A young inspection firm works for power utilities. Its crews check splices on live lines from helicopters or by climbing, which is slow and dangerous. It needs a power line inspection drone that lands on a live conductor, rolls along it and measures the resistance of its splices. The first machines should be with line crews next season, so the firm accepts a premium price but can't wait for long tooling.

The drone must come upright to rest on the wire and stay so with its propellers stopped. Losing one motor must not drop it on the line. The crew must be able to make it safe by hand and by radio, without the flight software.

It uses the firm's battery packs: two of 22.2 V and 22 Ah, each 213 × 92 × 68 mm and 2.65 kg. It also carries the firm's live-line micro-ohmmeter, a 380 g head that slides onto a 19.05 mm tube.

The maker is a small machining and tube-working shop. It can't pay for moulds or dies, and two fitters assemble with hand tools.

| Need | Target or limit |
|---|---|
| Volume | 20 a year |
| Size, all fitted | 1,500 × 1,500 mm, 1,150 mm high |
| Take-off mass, full payload | under 25 kg |
| Payload, measuring gear included | 2 kg |
| Hover with measuring gear | 12 min, 3.9 kW at 44.4 V |
| Conductors and splices | 10 to 70 mm diameter |
| Line | live, to 315 kV and 2,000 A |
| Slope when rolling | 12° |
| Rolling speed on any size | 0.8 m/s |
| Sideways landing error | ±300 mm |
| Distance between measuring contacts | 210 to 290 mm |
| Weather | IP43 |

---

**What the wire and the crew do to it**

I take 22 kg at full payload, or 216 N. Four cases size the structure: hover, with margin for a dead motor; a hard touchdown at 3 g with everything on one wheel, 22 × 9.81 × 3 = 650 N; a climb at 12°, 216 × sin 12° = 45 N along the wire; and a 50 N knock on the guard.

**Staying upright with the propellers stopped**

A machine hanging under the wire would need a gripper that opens around it. Wheels on top of the wire need nothing that opens, but the centre of mass must then lie below the wire.

The packs decide this. Without them the machine weighs about 16.1 kg, centred near 695 mm above the ground. With the packs in the hub the centre would be near 708 mm, above the wire at about 625 mm, and it would roll over. At the feet, 103 mm up, they bring it to (5.3 × 103 + 16.1 × 695) / 21.4 = 548 mm. That hangs below even a 70 mm splice, whose centre sits at 596 mm.

**Catching the wire**

The legs that carry the packs also form the funnel. They slope 30° from the vertical, with feet 870 mm apart, and their straight inner faces reach 380 mm from the centre. Acetal guides lead the wire from each leg past the wheel's rim into its groove.

Each leg is 12.7 × 1.2 mm 6061 tube. It runs from a wheel bracket round the foot and up to the guard ring, so a ground landing loads it mostly along its length. Across the middle of its 640 mm inner run, plain tube yields at about 4 × 276 × 114 / 640 = 197 N. The rotors must therefore carry the machine until the wire is in the wheels.

**Lift that leaves a lane for the wire gear**

Four single rotors can't lose one. Eight in a flat ring would have more disc area within 1,500 mm, but would leave no open lane along the wire. Four stacked pairs of 532 mm propellers leave a lane 730 − 532 = 198 mm wide along the wire for wheels, probe and scanner.

Ideal hover power, with each pair as one disc, is 210^1.5 / √(2 × 1.225 × 0.889) = 2.06 kW. At an assumed 53% overall efficiency that is 3.9 kW, or 88 A. The packs hold 977 Wh, and 80% of it lasts 12 minutes.

Each motor gives 1.2 N m rated and 2 N m peak, against an estimated 0.8 N m in hover. If one stops, its partner needs about 1.6 N m, within the peak only. That peak lasts 10 s, so the autopilot must be set to act as soon as a speed controller reports its motor dead or falls silent: it stops the rotor in the opposite corner that turns the other way from the dead one. Six rotors share the load at 8 × 0.8 / 6 = 1.07 N m each, at some cost in hover time.

The arms are 25.4 × 1.2 mm tube. At peak, two rotors pull about 131 N at 370 mm from the hub: 48.5 N m / 527 mm³ = 92 MPa, a third of yield.

**Wheels with their drives inside**

A motor outside the bracket would stand where the leg passes. So each wheel is two hollow aluminium cones on a 12 mm axle. One hides a frameless motor and 10:1 reducer, the other a power-off brake and encoder.

The 90° groove touches a 70 mm splice at 40.7 mm radius. At 12° each wheel then needs 22.4 N × 0.0407 m = 0.91 N m, against 1.15 rated and 3.4 peak; the brake holds 2.5. At 533 rpm the slowest case is a 10 mm wire on the 37 mm rubber tread: 1.03 m/s.

Wires over about 12 mm ride on bare metal. The groove's wedge cuts the friction needed to tan 12° / √2 = 0.15. Two 6001 bearings per wheel share the 650 N landing and keep it off the reducer.

**Pressing two contacts onto a splice**

A hinged arm would need a second linkage to keep the contacts level. I use a vertical slide on two 6.35 mm rods, driven by a round rack and a self-locking worm gearmotor. It travels 155 mm; a 30 mm wire needs 106.

The gearmotor's 0.2 N m on a 5 mm pitch radius gives 40 N, where the drive board limits it. About 210 × 248 / 737 = 71 N would lift the front wheel.

The probe tilts 13° either way to follow the wire. A spring holds it nose down off the wire, and two forks lock it when raised. Laminate tubes insulate the contacts from each other and telescope to set their distance.

**One metal body at line potential**

The metal frame is bonded together. The guard's rings are 9.5 mm aluminium tube, joined by pins and screws so that a damaged piece can be changed. Carbon tube would be lighter but hard to bond electrically at every joint.

The hub is a milled tub and lid that clamp the arms at the seam. A conductive gasket fills the seam, and steel stops set its squeeze.

The packs feed a 175 A fuse through 150 A plugs. Pack leads run inside the front legs, rotor leads inside the arms and antenna cables inside the beams. Wheel leads lie in covered grooves in the brackets. The probe's lead ends in a coil that follows the lift.

The arming button and the radio cut both act on the supply that enables the speed controllers, without software. In flight the autopilot can keep that supply on if the button's lead breaks, but not against the radio cut. With make contacts alone, a released button would look like a broken lead, and faulty flight software could overrule the hand on it. The button therefore has two changeover contacts. On release their other sides close, and either one ends this hold without software.

**Twenty a year, without moulds**

Hub, pods, brackets and clamps are milled from 6061; cones, housings and caps are turned. This asks for pockets open to one side and corner radii that a cutter can reach. Ring corners and legs are bent from inch tube. The lower ring's arches have tight 28 mm bends, so they stay in the softer T4 temper. Most sheet parts are laser-cut 5052, and small clips, forks and bezels are printed in ASA. Motors, reducers, brakes, bearings, electronic modules and connectors are bought.

**Building and repairing it**

The open tub takes its boards first. Then arms, beams and tail drop in with their leads, and the lid closes on 18 screws. Wheel units go on from below and take four M5 bolts each. Probe, legs, guard and satellite antennas follow, then packs and propellers.

Packs come out by cam buckles. Wheel units and lift have sealed plugs outside the hub. The lid's leads have loops, so it lifts away before they are unplugged.

**Check against the brief**

- Volume: not shown. None of the shop's own pieces is moulded or stamped, but the hours of shop and fitters for 20 a year have to be worked out.
- First machines next season: no tooling delays them, but delivery times of bought parts have yet to be asked.
- Size: met. About 1,355 mm across, up to 1,400 along with the probe fully drawn out, and 1,002 high.
- Mass: met by estimate, 21.4 kg with the probe and 22 at full payload; to be weighed.
- Payload: met by estimate; probe and lift take about 1.4 of the 2 kg.
- Hover time and power: to be tested. The sum gives 12 min, but about 11.5 at full payload.
- 10 to 70 mm: met at the wheels; to be tested at the guides, which clear a 70 mm splice by only 0.8 mm a side. The tolerances there must be summed, and the guides cut back if they take more.
- Live line: to be tested.
- Slope: torque met; grip to be tested. A greasy wire may slip, and would call for rubber-faced cones. A splice's end adds to the torque; how much is still to be calculated.
- Speed: met, 1.03 m/s at worst.
- Landing error: met, about ±365 mm for a 35 mm wire.
- Contact distance: met, 190 to 328 mm.
- IP43: missed at the pods, whose 4.8 mm vents let in a 1 mm wire; they need a fine mesh. The rest is to be tested. The hub is sealed, but rotor motors and battery plugs stand in the open.
- Upright on the wire: met by the estimate of mass above.
- Motor loss and stop by radio: to be tested.
- Stop by hand: met by the circuit, as the released button ends the autopilot's hold; to be tested. If its lead has broken in flight the button can't do so, and the radio cut or a pack's plug must serve.
- Price: not costed.

Three more weak spots stay open. The raised probe, when drawn fully out, stands about 25 mm outside the guard. Its keyway must stop it 38 mm sooner, which still gives 290 mm between contacts. Rated torque on all rotors draws 161 A, more than the plugs carry continuously. The autopilot therefore keeps the summed current, short peaks aside, under the 147 A that the pack leads bear. The 175 A fuse doesn't back this up, so a smaller fuse, or larger plugs and leads, must be chosen. The rotors' supply has no contactor, so a stop relies on the controllers' enable inputs. A contactor must be added, unless the makers show that no input can fail live and that a plug can be pulled under load. Before hands go among the propellers, the crew pulls one pack's plug, which opens the series supply.

The tests named in the check are still needed before release, and the model that follows can't stand in for them. The gravest is flight on six rotors with a dead motor.

design.py (build123d, millimetres) builds the pieces and their assembly, and ends with product, the parts list, where each made piece names the folder of its shop programs. Its other words: bodies: what moves as one, the first standing still; joins: how the copies of a body hold; joints: a tree, each at 0 in the pose drawn; stops: copies that meet at the end of a range; couples: gears, screws, belts and cables; springs: their two ends; cables: drawn only; order: each copy with the way it comes from, and how far; show: about six seconds of the product at work; yearly: how many are made in a year; spec: the ratings, loads, sizes and flows of such a product; drives: what moves each axis; tools: tool points with their payload; balances: it walks, flies, swims or balances. Part 1 of 4:

FILE: design.py
"""LineDrone: an eight-rotor drone that lands on a live conductor, rolls along it and measures its splices.

x runs across the line, y along it (the probe is at -y), z up. Right and left are as seen from the probe's end.
"""

from functools import cache
from math import asin, atan2, cos, degrees, hypot, radians, sin, sqrt, tan

from build123d import *


INCH = 25.4
PITCH = {2.5: 0.45, 3: 0.5, 4: 0.7, 5: 0.8}
CLEAR = {2.5: 2.9, 3: 3.4, 4: 4.5, 5: 5.5}
DOWEL_SEAT, ANCHOR_SEAT, STOP_SEAT = 2.98, 3.98, 4.98  # reamed, for pins of 3 m6, 4 m6 and 5 m6
GLUE_LINE = 0.05
EDGE_BREAK = 0.3  # on cut edges that a hand meets, where the piece is not tumbled

# Guard cage
RING = 670  # half the span, to the tube's centre
RING_D, RING_WALL = 3 / 8 * INCH, 1.2
RING_GAP = 140
MID_Z = 749  # plane of arms, stays and the hub's seam
LOW_Z, TOP_Z = MID_Z - RING_GAP / 2, MID_Z + RING_GAP / 2
ROTOR = 365  # x and y of the rotor axes
CORNER_R = RING - ROTOR
JOINT = 256  # where the corners plug onto sides and ends
SPLICE_D, SPLICE_L, SPLICE_SCREW = 7, 40, 10
SADDLE_WASHER_D, SADDLE_WASHER_T = 8, 0.8
POST = 324
STAY_OFFSET = ROTOR - POST
STAY_START, STAY_BOLTS = 26, (34, 52)
COPE = 3  # depth of the saddles on posts and stays
PLATE_POST, PLATE_T = 62, 2.28
ARCH_FOOT, ARCH_TOP, ARCH_RISE, ARCH_R = 178, 50, 128, 28

# Beams and antennas
BEAM_W, BEAM_H, BOX_WALL, BOX_R = INCH / 2, INCH, 1.6, 2.5
BEAM_FROM, BEAM_TO, BEAM_SCREW = 90, 657, 642
BEAM_EXITS, WHIPS = (145, 153, 161), (330, 480)
PLUG_L = 28
INSERT_H, INSERT_L, BEAM_BOLTS, BEAM_BOLT_Z = 6.4, 44, (95, 106), -20.8  # the tapped bar in a beam's root
SWITCH_D, BUTTON_X, BUTTON_Z, BUTTON_TAB, BUTTON_LEAD = 12, 656, 687, 12, 612  # behind the right side plate
SMA_D, SMA_KNURL, SMA_THREAD, SMA_SPAN = 6.5, 6.58, INCH / 4, (4, 9)  # SMA coupling, 1/4-36 UNS
MAST_X, MAST_H, MAST_BOLT, MAST_FOOT = 555, 73, (7, -11), 10
GROUND_D, GROUND_T, PUCK_BOLTS = 62, 3.04, 18
BASKET_R, BASKET_H, BASKET_WIRES, WIRE_D, SPOKE_D = 52, 95, 5, 4, 3

# Hub
HUB_BOTTOM, HUB_DECK, HUB_SKIN, HUB_WALL, HUB_EDGE = -26, 23, 2.5, 3, 5
SEAM, GASKET_T, GASKET_W, GASKET_STOP_D = 0.4, 1, 3, 8  # half the gap, which the gasket fills and its stops keep
HUB_SIDE, HUB_SHOULDER, HUB_END = 86, (60, 97), (52, 198)
BEAM_BOSS, BEAM_BOSS_SCREW, TAIL_BOSS = (112, 21), (100, 11.5), (24, 222)
BOSS_RIBS = [(104.5, 0, 5.5), (100.8, 3, 3.3), (97, 0, 5.5), (93, 0, 5.5), (HUB_SIDE, 6, 3.3)]  # two round ribs on each cheek of a beam's boss: x, depth, radius
ARM_BOSS, ARM_BOSS_TIP = 26, 146
CROWN = [(0, 72, 50), (105, 57, 38), (165, 46, 16)]  # y, half width, top
CROWN_BASE = 10
LUG_X, LUG_Y, LUG_H = (34, 46), (126, 177), 14
ROOT_BOLTS, ROOT_BOLT_Z = (136, 167), -33
RIB_Y, RIB_TOP, RIB_BOLTS, RIB_BOLT_Z = (-192, -163), 41, (-168, -187), 33
SMA_X, SMA_YS = 73, (-18, 0, 18)
INLET_X, INLET_W, INLET_H, POLE_PITCH = 17, 26, 13, 12
FLOOR_PORT, LID_PORT, PORT_D, PORT_PLUG, PLUG_TAIL = (20, 176), (27, -178), 10, 24, 14  # sockets for the wheel units, lift and probe
SLEEVE_D, LEAD_D = 5, 3.4
NOTCH_W, NOTCH_FLOOR, NOTCH_LEAD_Z, NOTCH_WALL, TAIL_NOTCH = 7, -5.8, -2.9, 3.5, 5  # open at the seam, for the leads of button and tail
THIN_LEAD, THIN_LANE = 1.6, 1  # brake and encoder, side by side
VENT_Y, BREATHER_D = 176, 12
SEAT_SIDE, SEAT_FREE = 0.15, 0.3  # room beside a box tube or an inlet in its seat, and at the face that doesn't bear
DOG_D, DOG_L, DOG_SCREW_L, TAIL_DOG = 3.5, 2.5, 12, 212  # M5 dog-point screw to ISO 4028
BOSS_D, BOSS_TOP = 8, -15
POWER_BOARD, POWER_HOLES, POWER_T = (126, 100), (44, 42), 2.4
DRIVE_BOARD, DRIVE_HOLES, DRIVE_Y, BOARD_T = (64, 56), (27, 23), -134, 1.6
BOARD_CORNER, PACK_HOLE, MOTOR_HOLE, MOTOR_POLES = 3, 5, 4.5, 7.2  # the last two for XT60 sockets
PACK_PADS = [(31, -40), (15, -40), (-15, -40), (-31, -40)]  # + and - of the right pack, + and - of the left
MOTOR_PLUGS = [(56, 32), (56, 14.5)]  # beside the deck, for a pod's upper and lower controller, in each quarter
POWER_PLUGS = {"wheel drivers": [(56, 0), (-56, 0)], "computer": (11, 43), "autopilot": (-9, 43), "watch": (-25, 46), "drive board": (0, -27), "button": (56, 45),
               "radio cut": (-56, -45), "radio link": (-56, 45), "lights": [(19.5, 39), (-19.5, 39), (-20.6, -28), (20.6, -28)],
               "enables": [(26.7, 39), (33.9, 39), (-26.7, 39), (-33.9, 39), (-27.8, -28), (-27.8, -21), (27.8, -28), (27.8, -21)]}
DRIVE_PLUGS = {"supply": (-15, 22), "autopilot": (0, 22), "brakes": [(17, 23), (15, -24)], "wheel drivers": [(26, 0), (-26, 0)], "lift": (-16, -16),
               "probe": (23, -11)}
COMPUTER_HOLES, COMPUTER_Y = (36, 34), 114
STANDOFF_H, SHEET_T, DAMPER_H = 18, 1.52, 5
DRIVER_Y, DRIVER_Z, DRIVER_HOLES = -148, -12, 23

# Arms, pods and rotors
ARM_D, ARM_WALL, ARM_FROM, ARM_L, ARM_PIN = INCH, 1.2, 110, 366, 18
ARM_SEAL_D, ARM_SEAL_T = 24.2, 4
ARM_LANES = {"power": (3, [(2.2, 2.2), (-2.2, 2.2), (2.2, -2.2), (-2.2, -2.2)]), "signal": (2, [(6.5, 2), (6.5, -2)]), "light": (1.2, [(-6.5, 4), (-6.5, 1.6)]),
             "enable": (1.6, [(0, 7), (0, -7)])}
CAMERA_LEAD, CAMERA_LANE = 2.5, (-6.5, -2)  # in the front right arm
POD_R, POD_H, POD_WALL, POD_FLOOR = 42, 18, 2.5, 3
POD_AT = ROTOR * sqrt(2)
NECK_FROM, NECK_TO, NECK_R, NECK_W, NECK_GAP = 44, 86, 15.5, 22, 0.3
NECK_BOLTS, NECK_BOLT_Y, NECK_SEAT, NECK_SPOT = (-53, -77), 18, 5.5, 6
EAR_T, EAR_TIP, VENT_D, VENT_ANGLE = 4.5, 60, 4.8, 50
POD_RIB_D, POD_RIB_ANGLE = 8, 35
LIGHT_W, LIGHT_H, LIGHT_X, LED_PITCH, LIGHT_BOARD = 34, 15, 33.6, 9, (32, 13)
LIGHT_CORNER, LED_LEADS, LIGHT_WIRES = 3, 1.27, [(1.3, -4.3), (-1.3, -4.3)]
MOTOR_H, MOTOR_PCD, MOTOR_LEAD = 26, 36, (0, 27)
CONTROLLER_EARS, CONTROLLER_BOSS, CONTROLLER_EAR_T = [(12, 22.5), (-12, -22.5)], 3, 1.5
PROP_R, PROP_SEAT, PROP_HUB, PROP_PCD = 266, 30, 6, 20
BLADE = [(8, 20, 4.4, 2), (22, 22, 4.4, 12), (40, 31, 4, 20), (70, 48, 3.4, 21), (110, 50, 3, 15), (170, 40, 2.4, 11),
         (228, 27, 1.8, 9), (254, 17, 1.4, 8), (PROP_R, 6, 1, 7)]  # radius, chord, thickness, angle
PROP_ANGLES = [250, 20, 60, 176, 290, 110, 305, 165]

# Wheels
WHEEL_Y, WHEEL_Z = 248, 662
WHEEL_R, WHEEL_ROOT, WHEEL_HALF, WHEEL_WALL, WHEEL_WEB = 63.5, 16, 50, 2, 8.5  # 90 degree groove for conductors of 10 to 70
TREAD_D, TREAD_BORE, TREAD_T, TREAD_GAP = 37, 27, 4, 3.4
AXLE_D, AXLE_STUB, AXLE_FLAT, AXLE_COLLAR = 12, 8, 3, 15
KEY_W, KEY_L, KEY_DEPTH, KEY_TOP = 4, 14, 2.5, 7.8  # parallel key to DIN 6885
BEARING_Z, BEARING_W, BEARING_D, BEARING_SEAT = 10, 8, 28, 28.02  # 6001-2RS, clamped on the axle; its standing ring slides into an H7 seat
HOUSING_D, HOUSING_BORE, HOUSING_WALL_Z, HOUSING_PCD, HOUSING_SCREW = 56, 43, 21, 37, 25
HOUSING_NOSE, HOUSING_HUB, HOUSING_NECK, HOUSING_MOUTH = 9.5, 32, 25, 44
HOUSING_SLOT, HOUSING_LEAD_Z, STATOR_IRON = (3 / 16 * INCH, 45), 47.6, (36, 45.5)  # the lead leaves between the stator's iron and the cap
SUN_BEARING, SUN_BEARING_D = (35, 40), 13  # the reducer's input bearing, a 686
CAP_D, CAP_Z, CAP_FLOOR, CAP_TOP, CAP_SEAL_R = 33, 50, 57.5, 60.5, 14.85
CAP_GROOVE, CAP_LIP_R = (57.15, 59.8), 15.4  # for an O-ring of 29 x 2, squeezed 17%
SEAL_LEAD, SEAL_LEAD_ANGLE = 1.5, 20  # a bracket's lead-in for that ring, to ISO 3601-2; tumbling rounds its edges
BRACKET_X, BRACKET_T, BRACKET_POCKET, BRACKET_RECESS = 52, 9, 6, 5
BRACKET_RIB, LEAD_GROOVE, GROOVE_W, GROOVE_DEPTH = 25, (44, 82), 5.2, 3.6  # angle of the middle rib, and the leads' groove behind it
COVER_T, COVER_W, COVER_SPAN, COVER_SCREWS = 0.76, 15, (56, 75), (35, 91)  # shuts the groove where it passes the rim
CONE_SEAMS, CONE_STEP = (19.5, 22.5), 0.5  # radii of two fine seams on a cone's flank

# Legs and batteries
LEG_D, LEG_WALL, LEG_R, LEG_SLOPE = INCH / 2, 1.2, 55, 30
LEG_X, LEG_TOP, FOOT_X = BRACKET_X + BRACKET_T + LEG_D / 2, 703, 435
FOOT_Z = LEG_R + LEG_D / 2
KNEE_Z = FOOT_Z + (FOOT_X - LEG_X - LEG_R / cos(radians(LEG_SLOPE))) / tan(radians(LEG_SLOPE))
LEG_LEAN = degrees(atan2(RING - FOOT_X, LOW_Z - FOOT_Z) - asin(LEG_R / hypot(RING - FOOT_X, LOW_Z - FOOT_Z)))
LEG_INNER = (KNEE_Z - FOOT_Z + LEG_R * sin(radians(LEG_SLOPE))) / cos(radians(LEG_SLOPE))  # knee to the foot's bend
LEG_HOLES, LEG_HOLE_D, LEG_ENTRY = (501, 523), 6.2, 20  # from the knee; the battery leads enter at a shallow angle
PACK_LEAD, PACK_TAIL = 4.8, 6.5  # 8 AWG: thin-wall wire to SAE AS22759/87 in legs and hub, silicone lead on the packs
COWL_FROM, COWL_FACE, COWL_OUT, COWL_FOOT, COWL_EDGE = -35, 12, 24, 3.5, 2  # the cover on those entries, measured from the lower one
RELIEF_W, RELIEF_TOP, RELIEF_RUNS = 3 / 16 * INCH, 9, (9.6, 16)  # slots in its cove, which take the feather edges off its holes
EYE_W, EYE_R, EYE_BOSS, EYE_NECK, EYE_SCREW = 15, 6, 9, 10, 20
CLAMP_ZS, CLAMP_BOLT, CLAMP_SEAT = (30, -26), 12, 1.5
GUIDE_T, GUIDE_GAP, GUIDE_EDGE, GUIDE_TIP, GUIDE_SEAT = 12.5, 0.2, 2, 127, 10.5
GUIDE_LIP_END, GUIDE_RELIEF = 94, 4.5  # the lip behind the leg ends square, from the knee, and is cut back this deep, so that it leaves no feather edge
SLEEVE_NUT_D, SLEEVE_NUT_L = 4, 9
RAIL_AT, RAIL_GAP, RAIL_END = 586, 60, 12  # middle of the pair, from the knee
SOCKET_D, SOCKET_BORE, SOCKET_L, SOCKET_SCREW, SOCKET_BLEND = 15.5, 12.8, 34, 24, 4.8
TEE_D, TEE_WALL, TEE_L, TEE_GAP, TEE_OPEN = 5 / 8 * INCH, 1.5, 34, 0.2, 4.8  # the two halves of the sleeve round a leg
BATTERY, BATTERY_YS = (92, 68, 213), (10, -44)
CRADLE_W, CRADLE_R, CRADLE_LIP, CRADLE_YS, HOOK_Y = 22, 10.5, 5, (-36, 58), 19
PACK_SEAT, PACK_CORNER = 10, 4
CRADLE_RAMP = 18  # the slope on which a conductor rides from the leg over a boss
PAD_T, PAD_W = 1.5, 25

# Scanner
BOOM = 7 / 8 * INCH
TAIL_Z, TAIL_FROM, TAIL_TO, TAIL_LEAD = 3, 202, 303, 262
SCANNER_Y, MOUNT_T, SLEEVE_L, SLEEVE_W = 305, 7, 21, 30.4
HOOD_W, HOOD_L, HOOD_TOP, HOOD_BOTTOM = 66, 96, 17, -56  # heights from the tail boom's centre
HOOD_SCREWS, WINDOW, WINDOW_TOP = (3, -40), (50, 81), -36
SCANNER_Z, SCANNER_SCREWS, CAMERA_Z, CAMERA_SCREWS = -28, (20, -48), -29, (8.5, -23)

# Probe and its lift
BOOM_Z, BOOM_FROM, BOOM_TO, BOOM_BOLTS = 823, -232, -510, (11, 31)
BOOM_PLATE_T = 3.04
TIE_YS, TIE_LANE, CORD_D, CORD_COIL, CORD_TURNS = (-286, -424), 2, 2.5, 8, 12
FORK_Y, FORK_T, FORK_CHEEK, FORK_DROP, FORK_PLAY = -444, 18, 3, 54, 0.3
SPUR_L, SPUR_W = 65, 10  # the parking fork's spur, which meets the probe's tube before its head can meet the boom
FRONT_FORK_T, FRONT_FORK_DROP, FRONT_FORK_SCREW = 7, 60, 5.5
LIFT_X, LIFT_Y = -27, BOOM_TO + sum(BOOM_BOLTS) / 2
ROD_D, ROD_Y, ROD_FROM, ROD_TO, RACK_D = INCH / 4, 20, 798, 995, 5
BUSH_D, BUSH_L, BUSH_GRIP = 5 / 16 * INCH, 3 / 8 * INCH, 0.04
BLOCK_BACK, BLOCK_HALF, BLOCK_H, TOP_BAR_T = -15, 28, 34, 5
MODULE, PINION_TEETH, PINION_BORE, GEARMOTOR_SCREW, GEARMOTOR_T = 0.5, 20, 11.5, 12, 24
PINION_D, RACK_PITCH_LINE = MODULE * PINION_TEETH, RACK_D / 2 - MODULE
PINION_AT = (RACK_PITCH_LINE + PINION_D / 2, 7)
PIVOT_Z, FOOT_TOP, FOOT_BOTTOM, FOOT_FACES, FEELER_SCREW = 775, 27, -13, (-9, 8.4), 7.5
FEELER_LEVER, FEELER_PLANE, FEELER_SWING = [(-6, -18), (-2, -36), (26, -52)], (-12.5, -9.5), 53  # pivot, knee and tip; the lever swings clear of the foot's side
FEELER_BODY, FEELER_H, ROLLER_D, ROLLER_SPAN = (-13, 15), 10, 6, (-12, 8)
TILT, TILT_STOP = 7, 13  # as it stands, and each way from level
TILT_PIN, STOP_D, STOP_L, STOP_DEPTH, PIVOT_D = 13.5, 5, 10, 6, 6.03
SPRING_WIRE, SPRING_D, SPRING_COILS, SPRING_STRETCH, SPRING_X = 1.5, 11, 16, 11.5, -3.5  # outweighs the probe's head, and holds the probe on its nose-down stop
SADDLE_ANCHOR, FOOT_ANCHOR, ANCHOR_END, ANCHOR_PINS = (21, -6.5), (-42, 31), 2, [(3, 2, 16), (4, 2.8, 30)]  # the spring's pins: from the pivot; across, neck, length
PROBE_D, PROBE_BORE, NOSE_D, NOSE_WALL = 3 / 4 * INCH, 16.05, 5 / 8 * INCH, 3 / 32 * INCH
PROBE_TUBE, NOSE_TUBE, COLLAR_AT, COLLAR_SCREW = (-140, 47), (-2, 189), (40, 56), 51.5
COLLAR_D, COLLAR_BORES, COLLAR_GROOVES, COLLAR_GROOVE = 27, (19.15, 16.1), (43, 46), 1.1
HOLDER_T, HEAD_AT, CONTACT_T, CONTACT_PAD = 14, (-150, -126), 2.66, 6
JAW_TIP, JAW_SEAM, JAW_HOLES = -126, 20, (-66, -72, -78)
NOSE_OUT, TICK_PITCH, KEYWAY_W, KEYWAY_DEPTH = 19, 5, 3.3, 1.4
NOSE_IN = NOSE_TUBE[1] - HOLDER_T - COLLAR_AT[1]  # the contacts stand 190 to 330 apart
VEE_APEX, VEE_ANGLE, FRONT_FLANK, REAR_FLANK = -22, 43, 122, 54
CLIP_AT, CLIP_TILT, CLIP_TOP, CLIP_BOLT, CLIP_EAR = 195, 20, 12, 11.5, 7.5

X, Y, Z = Vector(1, 0, 0), Vector(0, 1, 0), Vector(0, 0, 1)
UP, DOWN = (Align.CENTER, Align.CENTER, Align.MIN), (Align.CENTER, Align.CENTER, Align.MAX)
CUT = Mode.SUBTRACT
BOTH = (1, -1)
FLIP = Rot(180, 0, 0)


# ---------------------------------------------------------------- features


def at(point, z=Z, x=None):
    """A place at the point, with its own z, and x if that matters."""
    return Location(Plane(origin=point, z_dir=z, x_dir=x))


def polar(r, angle):
    return r * cos(radians(angle)), r * sin(radians(angle))


def hexagon(across):
    return [polar(across / sqrt(3), 60 * k) for k in range(6)]


def four(x, y):
    return [(x, y), (-x, y), (-x, -y), (x, -y)]


def mirrored(half):
    """Corners of an outline that is symmetric about its y axis."""
    return [*half, *((-x, *rest) for x, *rest in reversed(half) if x)]


def outline(corners):
    """A face through corners (x, y) or (x, y, radius)."""
    runs = []
    for before, corner, after in zip([corners[-1], *corners], corners, [*corners[1:], corners[0]]):
        p = Vector(corner[:2])
        if len(corner) == 2:
            runs.append([p])
            continue
        a, b = (Vector(before[:2]) - p).normalized(), (Vector(after[:2]) - p).normalized()
        r, half = corner[2], radians(a.get_angle(b)) / 2
        runs.append([p + a * (r / tan(half)), p + (a + b).normalized() * (r / sin(half) - r), p + b * (r / tan(half))])
    edges = []
    for run, following in zip(runs, [*runs[1:], runs[0]]):
        if len(run) == 3:
            edges.append(Edge.make_three_point_arc(*run))
        if (run[-1] - following[0]).length > 1e-6:
            edges.append(Edge.make_line(run[-1], following[0]))
    return Face(Wire(edges))


def prism(corners, start, end, plane=Plane.XY, mode=Mode.ADD):
    """Extrudes an outline on the plane from start to end."""
    extrude(plane.offset(start) * outline(corners), end - start, dir=plane.z_dir, mode=mode)


def turned(profile, mode=Mode.ADD):
    """Revolves corners (radius, z) about z."""
    revolve(Plane.XZ * outline(profile), Axis.Z, mode=mode)


def disc(d, start, end, *centres, mode=Mode.ADD):
    with Locations(*[(x, y, start) for x, y in centres or [(0, 0)]]):
        Cylinder(d / 2, end - start, align=UP, mode=mode)


def slab(xs, ys, zs, r=0, mode=Mode.ADD):
    (x0, x1), (y0, y1) = sorted(xs), sorted(ys)
    prism([(x, y, r) if r else (x, y) for x, y in ((x0, y0), (x1, y0), (x1, y1), (x0, y1))], *sorted(zs), mode=mode)


def hole(d, depth, *places):
    """Holes that go in against each place's z."""
    with Locations(*places):
        Cylinder(d / 2, depth, align=DOWN, mode=CUT)


def cross_hole(d, *places, length=40):
    with Locations(*places):
        Cylinder(d / 2, length, mode=CUT)


def tapped(d, depth, *places):
    """Blind metric threads, with the tap drill's hole two pitches deeper."""
    hole(d, depth, *places)
    hole(round(d - PITCH[d], 2), depth + 2 * PITCH[d], *places)


def countersunk(*places):
    """Clearance and seat for ISO 10642 M3."""
    hole(CLEAR[3], 12, *places)
    with Locations(*places):
        Cone(CLEAR[3] / 2, 3.4, 3.4 - CLEAR[3] / 2, align=DOWN, mode=CUT)


def pipe(d, wall, start, end):
    disc(d, start, end)
    disc(d - 2 * wall, start, end, mode=CUT)


def box_tube(w, h, start, end):
    slab((-w / 2, w / 2), (-h / 2, h / 2), (start, end), BOX_R)
    w, h = w - 2 * BOX_WALL, h - 2 * BOX_WALL
    slab((-w / 2, w / 2), (-h / 2, h / 2), (start, end), BOX_R - BOX_WALL, CUT)


def bent(points, radius, d, wall=0):
    """Sweeps a tube or wire along straights and bends of one radius."""
    with BuildLine(mode=Mode.PRIVATE) as path:
        FilletPolyline(*points, radius=radius)
    with BuildSketch(Plane(points[0], z_dir=Vector(points[1]) - Vector(points[0])), mode=Mode.PRIVATE) as section:
        Circle(d / 2)
        if wall:
            Circle(d / 2 - wall, mode=CUT)
    return Solid.sweep(section.sketch.face(), path.wire())


def flatted(d, flat, start, end, mode=Mode.ADD):
    """A shaft end or socket with one flat, on +y."""
    with BuildSketch(Plane.XY.offset(start), mode=Mode.PRIVATE) as section:
        Circle(d / 2)
        with Locations((0, flat + d / 2)):
            Rectangle(d, d, mode=CUT)
    extrude(section.sketch, end - start, mode=mode)


def face_edges(part, z):
    return [e for f in part.faces().filter_by(Plane.XY) if abs(f.center().Z - z) < 1e-6 for e in f.outer_wire().edges()]


# ---------------------------------------------------------------- guard cage

CORNER_PATH = [(CORNER_R, JOINT - ROTOR, 0), (CORNER_R, CORNER_R, 0), (JOINT - ROTOR, CORNER_R, 0)]
CORNER_HOLES = [p for s in (-STAY_OFFSET, JOINT - ROTOR + SPLICE_SCREW) for p in ((CORNER_R, s, 0), (s, CORNER_R, 0))]
ARCH_PATH = [(-JOINT, 0, 0), (-ARCH_FOOT, 0, 0), (-ARCH_TOP, ARCH_RISE, 0), (ARCH_TOP, ARCH_RISE, 0), (ARCH_FOOT, 0, 0), (JOINT, 0, 0)]
POST_END = RING_GAP / 2 - RING_D / 2  # bottom of a post's saddle
STAY_END = CORNER_R - RING_D / 2


def make_ring_corner():
    with BuildPart() as p:
        add(bent(CORNER_PATH, CORNER_R, RING_D, RING_WALL))
        cross_hole(CLEAR[3], *CORNER_HOLES)
    return p.part


def make_ring_side():
    with BuildPart() as p:
        pipe(RING_D, RING_WALL, -JOINT, JOINT)
        cross_hole(CLEAR[3], *[at((0, 0, s * PLATE_POST), X) for s in BOTH])
    return p.part


def make_ring_end():
    with BuildPart() as p:
        pipe(RING_D, RING_WALL, -JOINT, JOINT)
    return p.part


def make_ring_arch():
    """The lower ring's front and rear, raised over the conductor."""
    with BuildPart() as p:
        add(bent(ARCH_PATH, ARCH_R, RING_D, RING_WALL))
    return p.part


def make_splice():
    with BuildPart() as p:
        disc(SPLICE_D, -SPLICE_L / 2, SPLICE_L / 2)
        chamfer(p.edges().filter_by(GeomType.CIRCLE), 0.8)
        cross_hole(3, at((0, 0, SPLICE_SCREW), X))
    return p.part


def make_saddle_washer():
    """With the post's own saddle it wraps the ring, so that the screw doesn't crush it. z = 0 is the ring's crown"""
    with BuildPart() as p:
        disc(SADDLE_WASHER_D, -2, SADDLE_WASHER_T)
        cross_hole(RING_D, at((0, 0, -RING_D / 2), Y))
        cross_hole(3.2, (0, 0, 0))
    return p.part


def post(stayed):
    with BuildPart() as p:
        disc(RING_D, -POST_END - COPE, POST_END + COPE)
        cross_hole(RING_D, *[at((0, 0, s * RING_GAP / 2), Y) for s in BOTH])
        tapped(3, 12 + COPE, *[at((0, 0, s * (POST_END + COPE)), s * Z) for s in BOTH])
        if stayed:
            cross_hole(CLEAR[3], at((0, 0, 0), X))
    return p.part


def make_post():
    return post(True)


def make_plate_post():
    return post(False)


def make_stay():
    with BuildPart() as p:
        disc(RING_D, STAY_START, STAY_END + COPE)
        cross_hole(RING_D, at((0, 0, CORNER_R), Y))
        tapped(3, 12 + COPE, (0, 0, STAY_END + COPE))
        cross_hole(CLEAR[3], *[at((0, 0, s), Y) for s in STAY_BOLTS])
    return p.part


def make_side_plate():
    with BuildPart() as p:
        w, h = PLATE_POST - RING_D / 2, POST_END - 1
        slab((-w, w), (-h, h), (0, PLATE_T), 2)
    return p.part


PLUG_BASE = RING - PLATE_T / 2 - BEAM_TO


def make_beam_plug():
    with BuildPart() as p:
        slab((-BEAM_W / 2, BEAM_W / 2), (-BEAM_H / 2, BEAM_H / 2), (0, PLUG_BASE), BOX_R)
        w, h = BEAM_W / 2 - BOX_WALL - 0.1, BEAM_H / 2 - BOX_WALL - 0.1
        slab((-w, w), (-h, h), (PLUG_BASE, PLUG_BASE + PLUG_L), 1.5)
        chamfer(face_edges(p, PLUG_BASE + PLUG_L), 0.8)
        cross_hole(4, at((0, 0, PLUG_BASE + BEAM_TO - BEAM_SCREW), X))
    return p.part


def make_beam():
    """Along z; y is up."""
    with BuildPart() as p:
        box_tube(BEAM_W, BEAM_H, BEAM_FROM, BEAM_TO)
        cross_hole(CLEAR[4], at((0, 0, BEAM_SCREW), X))
        cross_hole(CLEAR[3], at((0, BEAM_H / 2 + MAST_BOLT[1], MAST_X + MAST_BOLT[0]), X))
        hole(7, 4, at((0, BEAM_H / 2, MAST_X), Y))
        hole(SMA_D, 4, *[at((0, -BEAM_H / 2, x), -Y) for x in WHIPS])
        hole(SLEEVE_D, 4, *[at((0, -BEAM_H / 2, x), -Y) for x in (*BEAM_EXITS, BUTTON_LEAD)])
        hole(CLEAR[4], 4, *[at((0, -BEAM_H / 2, x), -Y) for x in BEAM_BOLTS])
    return p.part


def make_beam_insert():
    """Bonded in a beam's root, and placed like the beam. Two bolts draw it down, and clamp the beam's wall on its seat"""
    with BuildPart() as p:
        w, floor = BEAM_W / 2 - BOX_WALL - 0.1, BOX_WALL - BEAM_H / 2
        prism(mirrored([(w, floor, 1), (w, floor + INSERT_H, 1)]), BEAM_FROM, BEAM_FROM + INSERT_L)
        cross_hole(4, *[at((0, floor, x), Y) for x in BEAM_BOLTS])
    return p.part


# ---------------------------------------------------------------- antennas


def make_mast_foot():
    with BuildPart() as p:
        slab((-13, 13), (-MAST_FOOT, MAST_FOOT), (-18, 8), 2)
        slab((-14, 14), (-BEAM_W / 2 - 0.05, BEAM_W / 2 + 0.05), (-18, 0), mode=CUT)
        hole(9.6, 8, (0, 0, 8))
        hole(CLEAR[3], 5, at((MAST_BOLT[0], -MAST_FOOT, MAST_BOLT[1]), -Y))
        hole(3, 5, at((MAST_BOLT[0], MAST_FOOT, MAST_BOLT[1]), Y))
    return p.part


def make_mast():
    with BuildPart() as p:
        pipe(RING_D, RING_WALL, 0, MAST_H)
    return p.part


def make_ground_plate():
    with BuildPart() as p:
        disc(GROUND_D, 0, GROUND_T)
        cross_hole(9.6, (0, 0, 0))
        cross_hole(CLEAR[3], *[(0, s * PUCK_BOLTS, 0) for s in BOTH])
    return p.part


def make_basket_hoop():
    with BuildPart() as p:
        Torus(BASKET_R, WIRE_D / 2)
    return p.part


def make_basket_upright():
    with BuildPart() as p:
        disc(WIRE_D, WIRE_D / 2, BASKET_H - WIRE_D / 2)
    return p.part


def make_basket_spoke():
    with BuildPart() as p:
        disc(SPOKE_D, GROUND_D / 2, BASKET_R - WIRE_D / 2)
    return p.part


def make_gnss_base():
    with BuildPart() as p:
        turned([(0, 0), (29, 0), (30, 1), (30, 13), (0, 13)])
        hole(3, 7, *[at((0, s * PUCK_BOLTS, 0), -Z) for s in BOTH])
    return p.part


def make_gnss_radome():
    with BuildPart() as p:
        turned([(0, 13), (30, 13), (30, 25, 5), (0, 26)])
    return p.part


def make_sma_socket():
    """SMA jack, 1/4-36, with a knurled shank; z = 0 is the wall's outer face."""
    with BuildPart() as p:
        disc(SMA_KNURL, -5, 0)
        prism(hexagon(8), 0, 2)
        disc(SMA_THREAD, 2, SMA_SPAN[1])
    return p.part


def make_sma_plug():
    with BuildPart() as p:
        prism(hexagon(8), SMA_SPAN[0], 13)
        disc(SMA_THREAD, *SMA_SPAN, mode=CUT)
        disc(5, 13, 20)
    return p.part


def make_radio_antenna():
    with BuildPart() as p:
        disc(5, 20, 34)
        knee, way = Vector(0, 0, 52), Vector(sin(radians(65)), 0, cos(radians(65)))
        add(bent([(0, 0, 33), knee, knee + way * 34], 26, 3.2))
        with Locations(at(knee + way * 41, way)):
            head = Cylinder(12, 16, mode=Mode.PRIVATE)
            Cylinder(13, 2)  # the seam of its case
        add(head.fillet(4, head.edges().filter_by(GeomType.CIRCLE)))
        for angle in (0, 90):  # crossed ribs
            prism([(x, y, 4) for x, y in four(12.8, 8.8)], -1, 1, Plane(at(knee + way * 41, way, Y) * Rot(0, 0, angle) * Rot(90, 0, 0)))
    return p.part


# ---------------------------------------------------------------- hub

FLOOR = HUB_BOTTOM + HUB_SKIN
FLANK = degrees(atan2(HUB_SHOULDER[0] - HUB_END[0], HUB_END[1] - HUB_SHOULDER[1]))


def diagonal(u, v):
    """A point u along the arm and v to its left."""
    return (u - v) / sqrt(2), (u + v) / sqrt(2)


def flank(y, inside=0):
    """A point on the hub's tapering side, or so far inside it."""
    return HUB_SHOULDER[0] - (abs(y) - HUB_SHOULDER[1]) * tan(radians(FLANK)) - inside / cos(radians(FLANK)), y


def fore_and_aft(quarter):
    return [*((x, -y, *r) for x, y, *r in reversed(quarter)), *quarter]


HUB_QUARTER = [(*BEAM_BOSS, 5.5), *((x, BEAM_BOSS[1] - depth, r) for x, depth, r in BOSS_RIBS), (HUB_SIDE, HUB_SIDE - ARM_BOSS * sqrt(2), 10),
               (*diagonal(130, -ARM_BOSS), 12), (*diagonal(ARM_BOSS_TIP, -19), 7), (*diagonal(ARM_BOSS_TIP, 19), 7),
               (*diagonal(130, ARM_BOSS), 12), (*HUB_SHOULDER, 6), (*HUB_END, 9)]
HUB_OUTLINE = mirrored([*fore_and_aft(HUB_QUARTER), (TAIL_BOSS[0], HUB_END[1], 6), (*TAIL_BOSS, 7)])
BAY_X, BAY_Y = HUB_SIDE - HUB_WALL, HUB_END[1] - HUB_WALL
BAY_NECK = (ARM_FROM * sqrt(2) - flank(0, HUB_WALL)[0]) / (1 - tan(radians(FLANK)))  # where the flank meets the arm's end
HUB_BAY = mirrored(fore_and_aft([(BAY_X, ARM_FROM * sqrt(2) - BAY_X, 5), (*flank(BAY_NECK, HUB_WALL), 5), (*flank(180, HUB_WALL), 4.5), (34, 180, 6), (34, BAY_Y, 4.5)]))
END_SCREW, TAIL_SCREW = (41, 187), (16.5, 211)
GASKET_STOPS = [*four(*BEAM_BOSS_SCREW), *four(*END_SCREW), *four(*TAIL_SCREW)[:2]]  # at each screw that has no arm beside it
HUB_SCREWS = [*four(*diagonal(122, -18.5)), *four(*diagonal(122, 18.5)), *GASKET_STOPS]
HUB_SCREW_Z, HUB_COUNTERBORE = HUB_BOTTOM + 4.5, 8
ARM_ANGLES = (45, 135, 225, 315)
POWER_BOSSES = four(*POWER_HOLES)
DRIVE_BOSSES = [(x, y + DRIVE_Y) for x, y in four(*DRIVE_HOLES)]
COMPUTER_BOSSES = [(x, y + COMPUTER_Y) for x, y in four(*COMPUTER_HOLES)]
DRIVER_WALLS = [at((s * flank(DRIVER_Y)[0], DRIVER_Y, DRIVER_Z), (s * cos(radians(FLANK)), -sin(radians(FLANK)), 0), Z) for s in BOTH]
DRIVER_SCREWS = [wall * Pos(0, s * DRIVER_HOLES) for wall in DRIVER_WALLS for s in BOTH]
ROOT_HOLES = [at((s * LUG_X[1], t * y, ROOT_BOLT_Z), s * X) for s in BOTH for t in BOTH for y in ROOT_BOLTS]
BEAM_SEATS = [(s * x, 0) for s in BOTH for x in BEAM_BOLTS]
NOTCHES = [*(at((s * TAIL_NOTCH, BAY_Y, 0), -Y, X) for s in BOTH), at((BAY_X, 0, 0), -X, -Y)]  # on the wall's inner face; y is up
MOTOR_PADS = [(x, y + s * MOTOR_POLES / 2) for plug in MOTOR_PLUGS for x, y in four(*plug) for s in BOTH]


def hub_sockets():
    """The seats of the tubes. Tub and lid clamp the arms; the beams are bolted to the tub alone, and a screw pins the tail boom and presses it against the lid."""
    cross_hole(ARM_D, *[at((*polar(ARM_FROM + 20, a), 0), (*polar(1, a), 0)) for a in ARM_ANGLES], length=60)
    w = BEAM_W / 2 + SEAT_SIDE
    for s in BOTH:
        slab((s * (BAY_X + NOTCH_WALL), s * (BEAM_BOSS[0] + 9)), (-w, w), (-BEAM_H / 2, BEAM_H / 2 + SEAT_FREE), 3.5, CUT)
    w = BOOM / 2 + SEAT_SIDE
    slab((-w, w), (BAY_Y + NOTCH_WALL, TAIL_BOSS[1] + 9), (TAIL_Z - BOOM / 2 - SEAT_FREE, TAIL_Z + BOOM / 2), 3.5, CUT)


def crown(wall=0):
    """The lid's arched back, or with a wall the room under it."""
    sections = []
    for y, w, top in [*((-y, w, top) for y, w, top in CROWN[:0:-1]), *CROWN]:
        w, rise = w - 1.3 * wall, CROWN_BASE + (top - wall - CROWN_BASE) * 4 / 3
        ends = (-w, y, CROWN_BASE), (w, y, CROWN_BASE)
        sections.append(Wire([Edge.make_bezier(ends[0], (-0.6 * w, y, rise), (0.6 * w, y, rise), ends[1]), Edge.make_line(*ends[::-1])]))
    return Solid.make_loft(sections)


def make_hub_tub():
    with BuildPart() as p:
        prism(HUB_OUTLINE, HUB_BOTTOM, -SEAM)
        fillet(face_edges(p, HUB_BOTTOM), HUB_EDGE)
        for s, t in four(1, 1):
            slab([s * x for x in LUG_X], [t * y for y in LUG_Y], (HUB_BOTTOM - LUG_H, HUB_BOTTOM), 3)
        prism(HUB_BAY, FLOOR, 0, mode=CUT)
        hub_sockets()
        for notch in NOTCHES:
            prism(mirrored([(NOTCH_W / 2, NOTCH_FLOOR), (NOTCH_W / 2, 0)]), -2 * NOTCH_WALL, 0, Plane(notch), CUT)
        w = INLET_W / 2 + SEAT_SIDE
        for s in BOTH:  # notches for the battery inlets, whose flanges cover the play
            slab((s * INLET_X - w, s * INLET_X + w), (-BAY_Y + 5, -HUB_END[1] - 1), (-SEAM - INLET_H, 0), mode=CUT)
        bosses = POWER_BOSSES + DRIVE_BOSSES + COMPUTER_BOSSES
        disc(BOSS_D, FLOOR, BOSS_TOP, *bosses)
        tapped(3, 7.5, *[(x, y, BOSS_TOP) for x, y in bosses])
        disc(CLEAR[4], HUB_BOTTOM, 0, *HUB_SCREWS, *BEAM_SEATS, mode=CUT)
        disc(HUB_COUNTERBORE, HUB_BOTTOM, HUB_SCREW_Z, *HUB_SCREWS, mode=CUT)
        disc(HUB_COUNTERBORE, HUB_BOTTOM, BEAM_BOLT_Z, *BEAM_SEATS, mode=CUT)
        disc(DOWEL_SEAT, -ARM_D / 2 - 6, 0, *[polar(ARM_FROM + ARM_PIN, a) for a in ARM_ANGLES], mode=CUT)
        disc(SMA_D, HUB_BOTTOM, FLOOR, *[(s * SMA_X, y) for s in BOTH for y in SMA_YS], mode=CUT)
        disc(PORT_D + 0.2, HUB_BOTTOM, FLOOR, *four(*FLOOR_PORT), mode=CUT)
        disc(5, HUB_BOTTOM, 0, (0, TAIL_DOG), mode=CUT)
        hole(5, LUG_X[1] - LUG_X[0], *ROOT_HOLES)
        hole(CLEAR[3], HUB_WALL + 1, *DRIVER_SCREWS)
    return p.part


def make_hub_lid():
    with BuildPart() as p:
        prism(HUB_OUTLINE, SEAM, HUB_DECK)
        fillet(face_edges(p, HUB_DECK), HUB_EDGE)
        add(crown())
        slab((-BOOM / 2, BOOM / 2), RIB_Y, (HUB_DECK, RIB_TOP), 3)
        prism(HUB_BAY, 0, HUB_DECK - HUB_SKIN, mode=CUT)
        add(crown(HUB_SKIN), mode=CUT)
        hub_sockets()
        tapped(4, 10.5, *[at((x, y, SEAM), -Z) for x, y in HUB_SCREWS])
        cross_hole(CLEAR[4], *[at((0, y, RIB_BOLT_Z), X) for y in RIB_BOLTS], length=BOOM)
        hole(PORT_D + 0.2, 3, *[(s * LID_PORT[0], LID_PORT[1], HUB_DECK) for s in BOTH])
        hole(BREATHER_D + 0.2, 3, (0, VENT_Y, HUB_DECK))
    return p.part


def gasket(keep):
    """The strip of the seam's gasket that lies between two arms, on the side of the point. Its eyes carry the stops"""
    with BuildSketch() as band:
        add(outline(HUB_BAY))
        offset(amount=GASKET_W)
        tab = 5
        with Locations(*four((BAY_X + BEAM_BOSS_SCREW[0]) / 2, BEAM_BOSS_SCREW[1])):
            Rectangle(BEAM_BOSS_SCREW[0] - BAY_X, tab)
        with Locations(*four(TAIL_SCREW[0], (BAY_Y + TAIL_SCREW[1]) / 2)[:2]):
            Rectangle(tab, TAIL_SCREW[1] - BAY_Y)
        with Locations(*GASKET_STOPS):
            Circle(GASKET_STOP_D / 2 + 2)
            Circle(GASKET_STOP_D / 2 + GLUE_LINE, mode=CUT)
        with Locations(*[(s * BEAM_BOSS_SCREW[0], 0) for s in BOTH]):  # beside beams and tail the eyes are open
            Rectangle(20, 2 * BEAM_BOSS_SCREW[1] - tab, mode=CUT)
        with Locations((0, TAIL_SCREW[1])):
            Rectangle(2 * TAIL_SCREW[0] - tab, 20, mode=CUT)
        with Locations(*four(*diagonal(ARM_FROM, -ARM_D / 2))):  # lobes that close on the arms
            Circle(GASKET_W + 1)
        add(outline(HUB_BAY), mode=CUT)
        for a in ARM_ANGLES[:2]:
            Rectangle(4 * ARM_FROM, ARM_D, rotation=a, mode=CUT)
    with BuildPart() as p:
        extrude(band.faces().sort_by_distance(keep)[0], GASKET_T, dir=Z)
    return p.part


def make_end_gasket():
    return gasket((0, -BAY_Y))


def make_tail_gasket():
    return gasket((0, BAY_Y))


def make_side_gasket():
    return gasket((BAY_X, 0))


def make_gasket_stop():
    """The lid is screwed down hard on these, with its gasket squeezed 20%"""
    return ring_of(CLEAR[4], GASKET_STOP_D, 2 * SEAM)


def board(size, holes, t, *leads):
    with BuildPart() as p:
        slab((-size[0] / 2, size[0] / 2), (-size[1] / 2, size[1] / 2), (0, t), BOARD_CORNER)
        disc(3.2, 0, t, *four(*holes), mode=CUT)
        for d, pads in leads:
            disc(d, 0, t, *pads, mode=CUT)
    return p.part


def make_power_board():
    return board(POWER_BOARD, POWER_HOLES, POWER_T, (PACK_HOLE, PACK_PADS), (MOTOR_HOLE, MOTOR_PADS))


def make_drive_board():
    return board(DRIVE_BOARD, DRIVE_HOLES, BOARD_T)


def make_avionics_deck():
    """Carries the autopilot and screens it from the power board; cut back for the packs' leads."""
    with BuildPart() as p:
        x, y = POWER_HOLES[0] + 6, POWER_HOLES[1] + 6
        prism(mirrored(fore_and_aft([(x, y, 4), (x - 14, y, 3), (x - 20, y - 14, 3)])), 0, SHEET_T)
        disc(CLEAR[3], 0, SHEET_T, *POWER_BOSSES, mode=CUT)
    return p.part


def make_standoff():
    with BuildPart() as p:
        prism(hexagon(5.5), 0, STANDOFF_H)
        disc(3, -8, 0)
        hole(3, 7, (0, 0, STANDOFF_H))
    return p.part


def make_damper():
    with BuildPart() as p:
        turned([(0, 0), (5, 0), (5, 1), (4, DAMPER_H / 2, 2), (5, DAMPER_H - 1), (5, DAMPER_H), (0, DAMPER_H)])
    return p.part


def module(w, l, h, ports):
    """A cased module with keyed sockets (x, y, width, length) on its top."""
    with BuildPart() as p:
        slab((-w / 2, w / 2), (-l / 2, l / 2), (0, h), 2)
        for x, y, a, b in ports:
            slab((x - a / 2, x + a / 2), (y - b / 2, y + b / 2), (h, h + 3))
    return p.part


def make_autopilot():
    with BuildPart() as p:
        slab((-23, 23), (-28, 28), (0, 9), 3)
        slab((-19, 19), (-19, 19), (9, 24), 3)
        for x, y in four(11, 24):
            slab((x - 8, x + 8), (y - 2.5, y + 2.5), (9, 12))
    return p.part


def make_gnss_receiver():
    return module(20, 50, 8, [(0, -19, 12, 5)])


def make_control_receiver():
    return module(20, 40, 8, [(0, -14, 12, 5)])


def make_data_radio():
    return module(62, 36, 12, [(0, 13, 16, 5)])


def make_computer():
    with BuildPart() as p:
        slab((-31, 31), (-42, 42), (0, 16), 3)
        for x, y in four(*COMPUTER_HOLES):
            slab((x - 6, x + 6), (y - 5, y + 5), (0, 2), 2)
        for k in range(-4, 5):  # cooling fins
            slab((6 * k - 0.75, 6 * k + 0.75), (-28, 28), (16, 25))
        disc(CLEAR[3], 0, 2, *four(*COMPUTER_HOLES), mode=CUT)
    return p.part


def make_wheel_driver():
    with BuildPart() as p:
        slab((-9, 9), (-27, 27), (-11, 0), 2)
        hole(3, 7, *[(0, s * DRIVER_HOLES, 0) for s in BOTH])
    return p.part


def make_battery_inlet():
    """Panel socket with its plug in it, soldered to the power board on the bench; its groove takes the hub's wall. y = 0 is the wall's outer face."""
    with BuildPart() as p:
        w = INLET_W / 2
        prism(mirrored([(w - 2, HUB_WALL + 9), (w - 2, HUB_WALL), (w, HUB_WALL), (w, 0), (w + 2, 0), (w + 2, -3), (w, -3), (w, -16), (w - 2, -24)]), 0, INLET_H)
        slab((-w + 2, w - 2), (HUB_WALL + SEAT_SIDE, HUB_WALL + 2), (-2, 0))
    return p.part


def make_panel_socket():
    """Sealed circular socket, M10 x 0.75, with a pigtail to its board. z = 0 is the wall's outer face"""
    with BuildPart() as p:
        disc(PORT_D, -7, 8)
        prism(hexagon(12), 0, 2)
    return p.part


PLUG_NUT = [(0, 8), (PORT_D / 2, 8), (PORT_D / 2, 3), (5.6, 3), (6, 3.4), (6, 11), (4.8, 11.6)]


def make_lead_plug():
    with BuildPart() as p:
        turned([*PLUG_NUT, (4.8, 18), (3, PORT_PLUG), (0, PORT_PLUG)])
    return p.part


def make_angled_plug():
    """Its lead leaves along x"""
    with BuildPart() as p:
        turned([*PLUG_NUT, (4.8, PORT_PLUG + 4.5, 2), (0, PORT_PLUG + 4.5)])
        with Locations(at((0, 0, PORT_PLUG), X)):
            Cone(3.8, 3, PLUG_TAIL, align=UP)
    return p.part

def make_breather():
    """Keeps the hub at the outside pressure, for the barometer"""
    with BuildPart() as p:
        disc(BREATHER_D, -10, 0)
        prism(hexagon(16), 0, 2.5)
        turned([(0, 2.5), (7.5, 2.5), (7.5, 5.5, 1.5), (0, 5.5)])
        disc(6, -10, 2, mode=CUT)
    return p.part


def make_dog_screw():
    """z = 0 is the shoulder that presses the tube."""
    with BuildPart() as p:
        foot = DOG_L - DOG_SCREW_L
        turned([(0, foot), (2, foot), (2.5, foot + 0.5), (2.5, 0), (DOG_D / 2, 0), (DOG_D / 2, DOG_L - 0.3), (DOG_D / 2 - 0.3, DOG_L), (0, DOG_L)])
        prism(hexagon(2.5), foot, foot + 3, mode=CUT)
    return p.part


def bung(d, bore, rim, length):
    with BuildPart() as p:
        turned([(0, -length), (d / 2 - 0.2, -length), (d / 2, 0.5 - length), (d / 2, 0), (rim / 2, 0), (rim / 2, 1.2, 0.6), (0, 1.2)])
        if bore:
            disc(bore, -length, 1.2, mode=CUT)
    return p.part


def make_cable_sleeve():
    return bung(SLEEVE_D + 0.1, LEAD_D, 7, 3.4)


def make_notch_sleeve():
    """Drops into a notch in the tub's wall together with its lead, and the gasket closes over it"""
    with BuildPart() as p:
        w = NOTCH_W / 2
        slab((-w, w), (NOTCH_FLOOR, -SEAM), (-NOTCH_WALL, 0))
        slab((-w - 1, w + 1), (NOTCH_FLOOR - 1, -SEAM), (0, 1.2))
        cross_hole(LEAD_D, (0, NOTCH_LEAD_Z, 0))
    return p.part


def slot_sleeve(bore, *lanes):
    """Slides into a housing's slot together with its leads; the bracket closes the slot. Placed like the housing."""
    with BuildPart() as p:
        r, w = HOUSING_D / 2, HOUSING_SLOT[0] / 2
        slab((HOUSING_MOUTH / 2 + 0.1, r), (-w, w), (HOUSING_SLOT[1], BRACKET_X))
        slab((r, r + 1.2), (-w - 1.5, w + 1.5), (HOUSING_SLOT[1] - 1.5, BRACKET_X))
        cross_hole(bore, *[at((r, lane, HOUSING_LEAD_Z), X) for lane in lanes])
    return p.part


def make_housing_sleeve():
    return slot_sleeve(LEAD_D, 0)


def make_twin_sleeve():
    return slot_sleeve(THIN_LEAD, THIN_LANE, -THIN_LANE)


def entry_sleeve(length):
    """Lines a slanted hole along z, and is trimmed flush with the leg's bore; y points away from the leg."""
    with BuildPart() as p:
        pipe(LEG_HOLE_D + 0.1, (LEG_HOLE_D + 0.1 - PACK_LEAD) / 2, -20, length)
        with Locations(Rot(LEG_ENTRY, 0, 0) * Pos(0, -LEG_D / 2)):
            Cylinder(LEG_D / 2 - LEG_WALL, 80, mode=CUT)
    return p.part


def make_leg_grommet():
    return entry_sleeve(COWL_FACE + 5)


def make_long_leg_grommet():
    return entry_sleeve(COWL_FACE + 5 + (LEG_HOLES[1] - LEG_HOLES[0]) * cos(radians(LEG_ENTRY)))


def make_leg_bush():
    """Fits over the leg's open end, and keeps the leads off its edge."""
    with BuildPart() as p:
        r, lip = LEG_D / 2 - 0.2, PACK_LEAD + 0.1
        turned([(r, -3), (r + 1, -3), (r + 1, 2, 1), (lip, 2, 1), (lip, 0), (r, 0)])
    return p.part


def make_leg_cap():
    return bung(LEG_D - 2 * LEG_WALL + 0.1, 0, LEG_D, 6)


def arm_seal(*more):
    """Closes an arm's inner end round its leads"""
    with BuildPart() as p:
        disc(ARM_SEAL_D, 0, ARM_SEAL_T)
        for d, lanes in (*ARM_LANES.values(), *more):
            disc(d, 0, ARM_SEAL_T, *lanes, mode=CUT)
    return p.part


def make_arm_seal():
    return arm_seal()


def make_camera_arm_seal():
    return arm_seal((CAMERA_LEAD, [CAMERA_LANE]))


def make_button_tab():
    """Carries the arming button inside the side plate, where a finger reaches it from under the ring, clear of the propellers"""
    with BuildPart() as p:
        plate = RING - PLATE_T / 2 - BUTTON_X
        prism([(plate, -BUTTON_TAB), (plate, BUTTON_TAB), (-BUTTON_TAB, BUTTON_TAB, 10), (-BUTTON_TAB, -BUTTON_TAB, 10)], 0, PLATE_T)
        cross_hole(SWITCH_D + 0.3, (0, 0, 0))
    return p.part


BUTTON_BACK = -10


def make_arming_button():
    """Its back is a socket like those of the hub."""
    with BuildPart() as p:
        turned([(0, BUTTON_BACK - 8), (PORT_D / 2, BUTTON_BACK - 8), (PORT_D / 2, BUTTON_BACK), (SWITCH_D / 2, BUTTON_BACK), (SWITCH_D / 2, 0), (7, 0), (7, 1.5), (4.5, 2), (4.5, 3.5, 0.8),
                (0, 3.5)])
    return p.part


# ---------------------------------------------------------------- arms, pods and rotors

EAR = Rot(0, 0, -45) * Pos(0, -STAY_OFFSET)  # x runs along the stay
EAR_TOP = RING_D / 2 + EAR_T
POD_PIN_X = ARM_FROM + ARM_L - ARM_PIN - POD_AT
MOTOR_SCREWS = [polar(MOTOR_PCD / 2, 45 + 90 * k) for k in range(4)]
PROP_SCREWS = [(s * PROP_PCD / 2, 0) for s in BOTH]
LED_XS = (-LED_PITCH, 0, LED_PITCH)


def ear(s, v, side=1):
    """A point s along a stay and v toward the pod's nose."""
    p = (EAR * Pos(s, v)).position
    return p.X, side * p.Y


def make_arm():
    with BuildPart() as p:
        pipe(ARM_D, ARM_WALL, 0, ARM_L)
        cross_hole(3.1, *[at((0, 0, z), Y) for z in (ARM_PIN, ARM_L - ARM_PIN)])
    return p.part


def make_pod_half():
    """Two alike close on the arm, the stays and the light. Screws pass the -y side and hold in the other half's +y side."""
    with BuildPart() as p:
        with BuildSketch() as body:
            Circle(POD_R)
            add(outline([(0, -NECK_W), (0, NECK_W), (-NECK_FROM, NECK_W), (-NECK_FROM, -NECK_W)]))
            fillet([v for v in body.vertices() if -POD_R < v.X < 0], 6)
        extrude(amount=POD_H)
        with BuildSketch(Plane.XY.offset(RING_D / 2)) as ears:
            add(body.sketch.moved(Location()))
            for side in BOTH:
                add(outline([ear(0, 8, side), ear(14, -6.5, side), (*ear(EAR_TIP, -6.5, side), 4), (*ear(EAR_TIP, 6.5, side), 4), ear(33, 33, side)][::side]))
            fillet([v for v in ears.vertices() if abs(hypot(v.X, v.Y) - POD_R) < 0.01 and abs(v.Y) > NECK_W + 4], 5)
        extrude(amount=EAR_T)
        with BuildSketch() as ribs:  # each side of the light
            Circle(POD_R)
            with Locations(*[polar(POD_R - 1.5, side * POD_RIB_ANGLE) for side in BOTH]):
                Circle(POD_RIB_D / 2)
            fillet([v for v in ribs.vertices() if abs(hypot(v.X, v.Y) - POD_R) < 0.01 and abs(v.Y) > 1], 3.5)
        extrude(amount=EAR_TOP)
        with BuildSketch(Plane.YZ.offset(-NECK_TO)) as neck:
            Circle(NECK_R)
            Rectangle(2 * NECK_W, 2 * NECK_SEAT)
            fillet([v for v in neck.vertices() if abs(v.X) < NECK_R and v.Y > 1], 6)
            split(bisect_by=Plane.XZ, keep=Keep.BOTTOM)
        extrude(amount=NECK_TO - NECK_FROM)
        slab((-NECK_TO - 1, -NECK_FROM), (-30, 30), (0, NECK_GAP), mode=CUT)
        disc(2 * (POD_R - POD_WALL), 0, POD_H - POD_FLOOR, mode=CUT)
        disc(7, POD_H - POD_FLOOR - CONTROLLER_BOSS, POD_H - POD_FLOOR, *CONTROLLER_EARS)
        disc(3, 0, POD_H, *CONTROLLER_EARS, mode=CUT)
        cross_hole(ARM_D, at((-NECK_TO + 26, 0, 0), X), length=56)
        prism([(y, z, LIGHT_H / 2) for y, z in four(LIGHT_W / 2, LIGHT_H / 2)], 30, POD_R + 1, Plane.YZ, CUT)
        for side in BOTH:  # vents, one of which takes the probe camera's lead
            cross_hole(VENT_D, at((*polar(POD_R, side * VENT_ANGLE), 0), (*polar(1, side * VENT_ANGLE), 0)), length=10)
        countersunk(*[at((x, y, POD_H - POD_FLOOR), -Z) for x, y in MOTOR_SCREWS])
        hole(8, POD_FLOOR, (*MOTOR_LEAD, POD_H))
        hole(DOWEL_SEAT, 8, (POD_PIN_X, 0, POD_H))
        for side, d in ((1, CLEAR[3]), (-1, 3)):
            disc(d, 0, POD_H, *[ear(s, 0, side) for s in STAY_BOLTS], *[(x, -side * NECK_BOLT_Y) for x in NECK_BOLTS], mode=CUT)
        disc(NECK_SPOT, NECK_SEAT, POD_H, *[(x, -NECK_BOLT_Y) for x in NECK_BOLTS], mode=CUT)
    return p.part


def make_light_bezel():
    with BuildPart() as p:
        prism([(x, y, LIGHT_H / 2 - 0.1) for x, y in four(LIGHT_W / 2 - 0.1, LIGHT_H / 2 - 0.1)], 0, 10)
        with Locations(at((0, 0, -LIGHT_X), Y)):
            Cylinder(POD_R + 0.4, 2 * LIGHT_H, mode=Mode.INTERSECT)
        for x in LED_XS:
            disc(6.2, 0, 10, (x, 0), mode=CUT)
        slab((-3, 3), (LIGHT_WIRES[0][1] - 1.5, 0), (0, 1.5), mode=CUT)  # room for the leads' solder joints
    return p.part


def make_light_board():
    with BuildPart() as p:
        slab((-LIGHT_BOARD[0] / 2, LIGHT_BOARD[0] / 2), (-LIGHT_BOARD[1] / 2, LIGHT_BOARD[1] / 2), (0, BOARD_T), LIGHT_CORNER)
        disc(0.9, 0, BOARD_T, *[(x + s * LED_LEADS, 0) for x in LED_XS for s in BOTH], *LIGHT_WIRES, mode=CUT)
    return p.part


def make_led():
    with BuildPart() as p:
        turned([(0, 0), (2.9, 0), (2.9, 1), (2.5, 1), (2.5, 8.6, 2.4), (0, 8.6)])
        for s in BOTH:
            slab((s, s * 1.5), (-0.25, 0.25), (-4, 0))
    return p.part


def make_speed_controller():
    """Two screws hold its plate on the pod's floor, on thermal paste; it comes off to reach the motor's screws."""
    with BuildPart() as p:
        slab((-28, 24), (-16, 16), (-3, 0), 3)
        slab((-18, 22), (-15, 15), (-8, -3), 2)
        for x, y in CONTROLLER_EARS:
            slab((x - 3.5, x + 3.5), (0, y + 3.5 * y / abs(y)), (-CONTROLLER_BOSS - CONTROLLER_EAR_T, -CONTROLLER_BOSS), 3)
        cross_hole(CLEAR[3], *CONTROLLER_EARS)
        for s in BOTH:  # capacitors
            with Locations(at((-23, s * 8, -6), Y)):
                Cylinder(3.5, 12)
    return p.part


def make_motor_base():
    with BuildPart() as p:
        turned([(37, 0), (37, 6), (13, 6), (13, 21), (10.5, 21), (10.5, 16), (9, 16), (9, 7), (10.5, 7), (10.5, 0)])
        disc(3, 0, 6, *MOTOR_SCREWS, mode=CUT)
        disc(8, 0, 6, MOTOR_LEAD, mode=CUT)
    return p.part


def make_motor_stator():
    with BuildPart() as p:
        disc(50, 9, 20)
        with Locations((0, 0, 14.5)), PolarLocations(30, 18):
            Box(13, 6.5, 11)
        disc(26, 9, 20, mode=CUT)
    return p.part


def make_motor_bearing():
    with BuildPart() as p:
        pipe(21, 4.48, 0, 5)
    return p.part


def make_motor_bell():
    """Bell, magnet ring and shaft."""
    with BuildPart() as p:
        turned([(0, 0.5), (7.5, 0.5), (7.5, 1.9), (6, 1.9), (6, 21.1), (7.5, 21.1), (7.5, 23), (37.3, 23), (37.3, 8), (40, 8), (40, 1), (POD_R, 1), (POD_R, 7.5), (POD_R - 0.5, 8),
                (POD_R, 8.5), (POD_R, MOTOR_H - 1.5), (POD_R - 2, MOTOR_H), (15, MOTOR_H), (14, PROP_SEAT), (2, PROP_SEAT), (2, PROP_SEAT + 4), (0, PROP_SEAT + 4)])
        disc(3, 23, PROP_SEAT, *PROP_SCREWS, mode=CUT)
    return p.part


@cache
def make_right_hand_propeller():
    with BuildPart() as p:
        for r, chord, thickness, angle in BLADE:
            with BuildSketch(Plane.YZ.offset(r)):
                Ellipse(chord / 2, thickness / 2, rotation=angle)
        blade = loft()
        add(blade.rotate(Axis.Z, 180))
        disc(29, -PROP_HUB / 2, PROP_HUB / 2)
        cross_hole(4.05, (0, 0, 0))
        cross_hole(3.2, *PROP_SCREWS)
    return p.part


def make_left_hand_propeller():
    with BuildPart() as p:
        add(mirror(make_right_hand_propeller(), Plane.XZ, mode=Mode.PRIVATE))
    return p.part
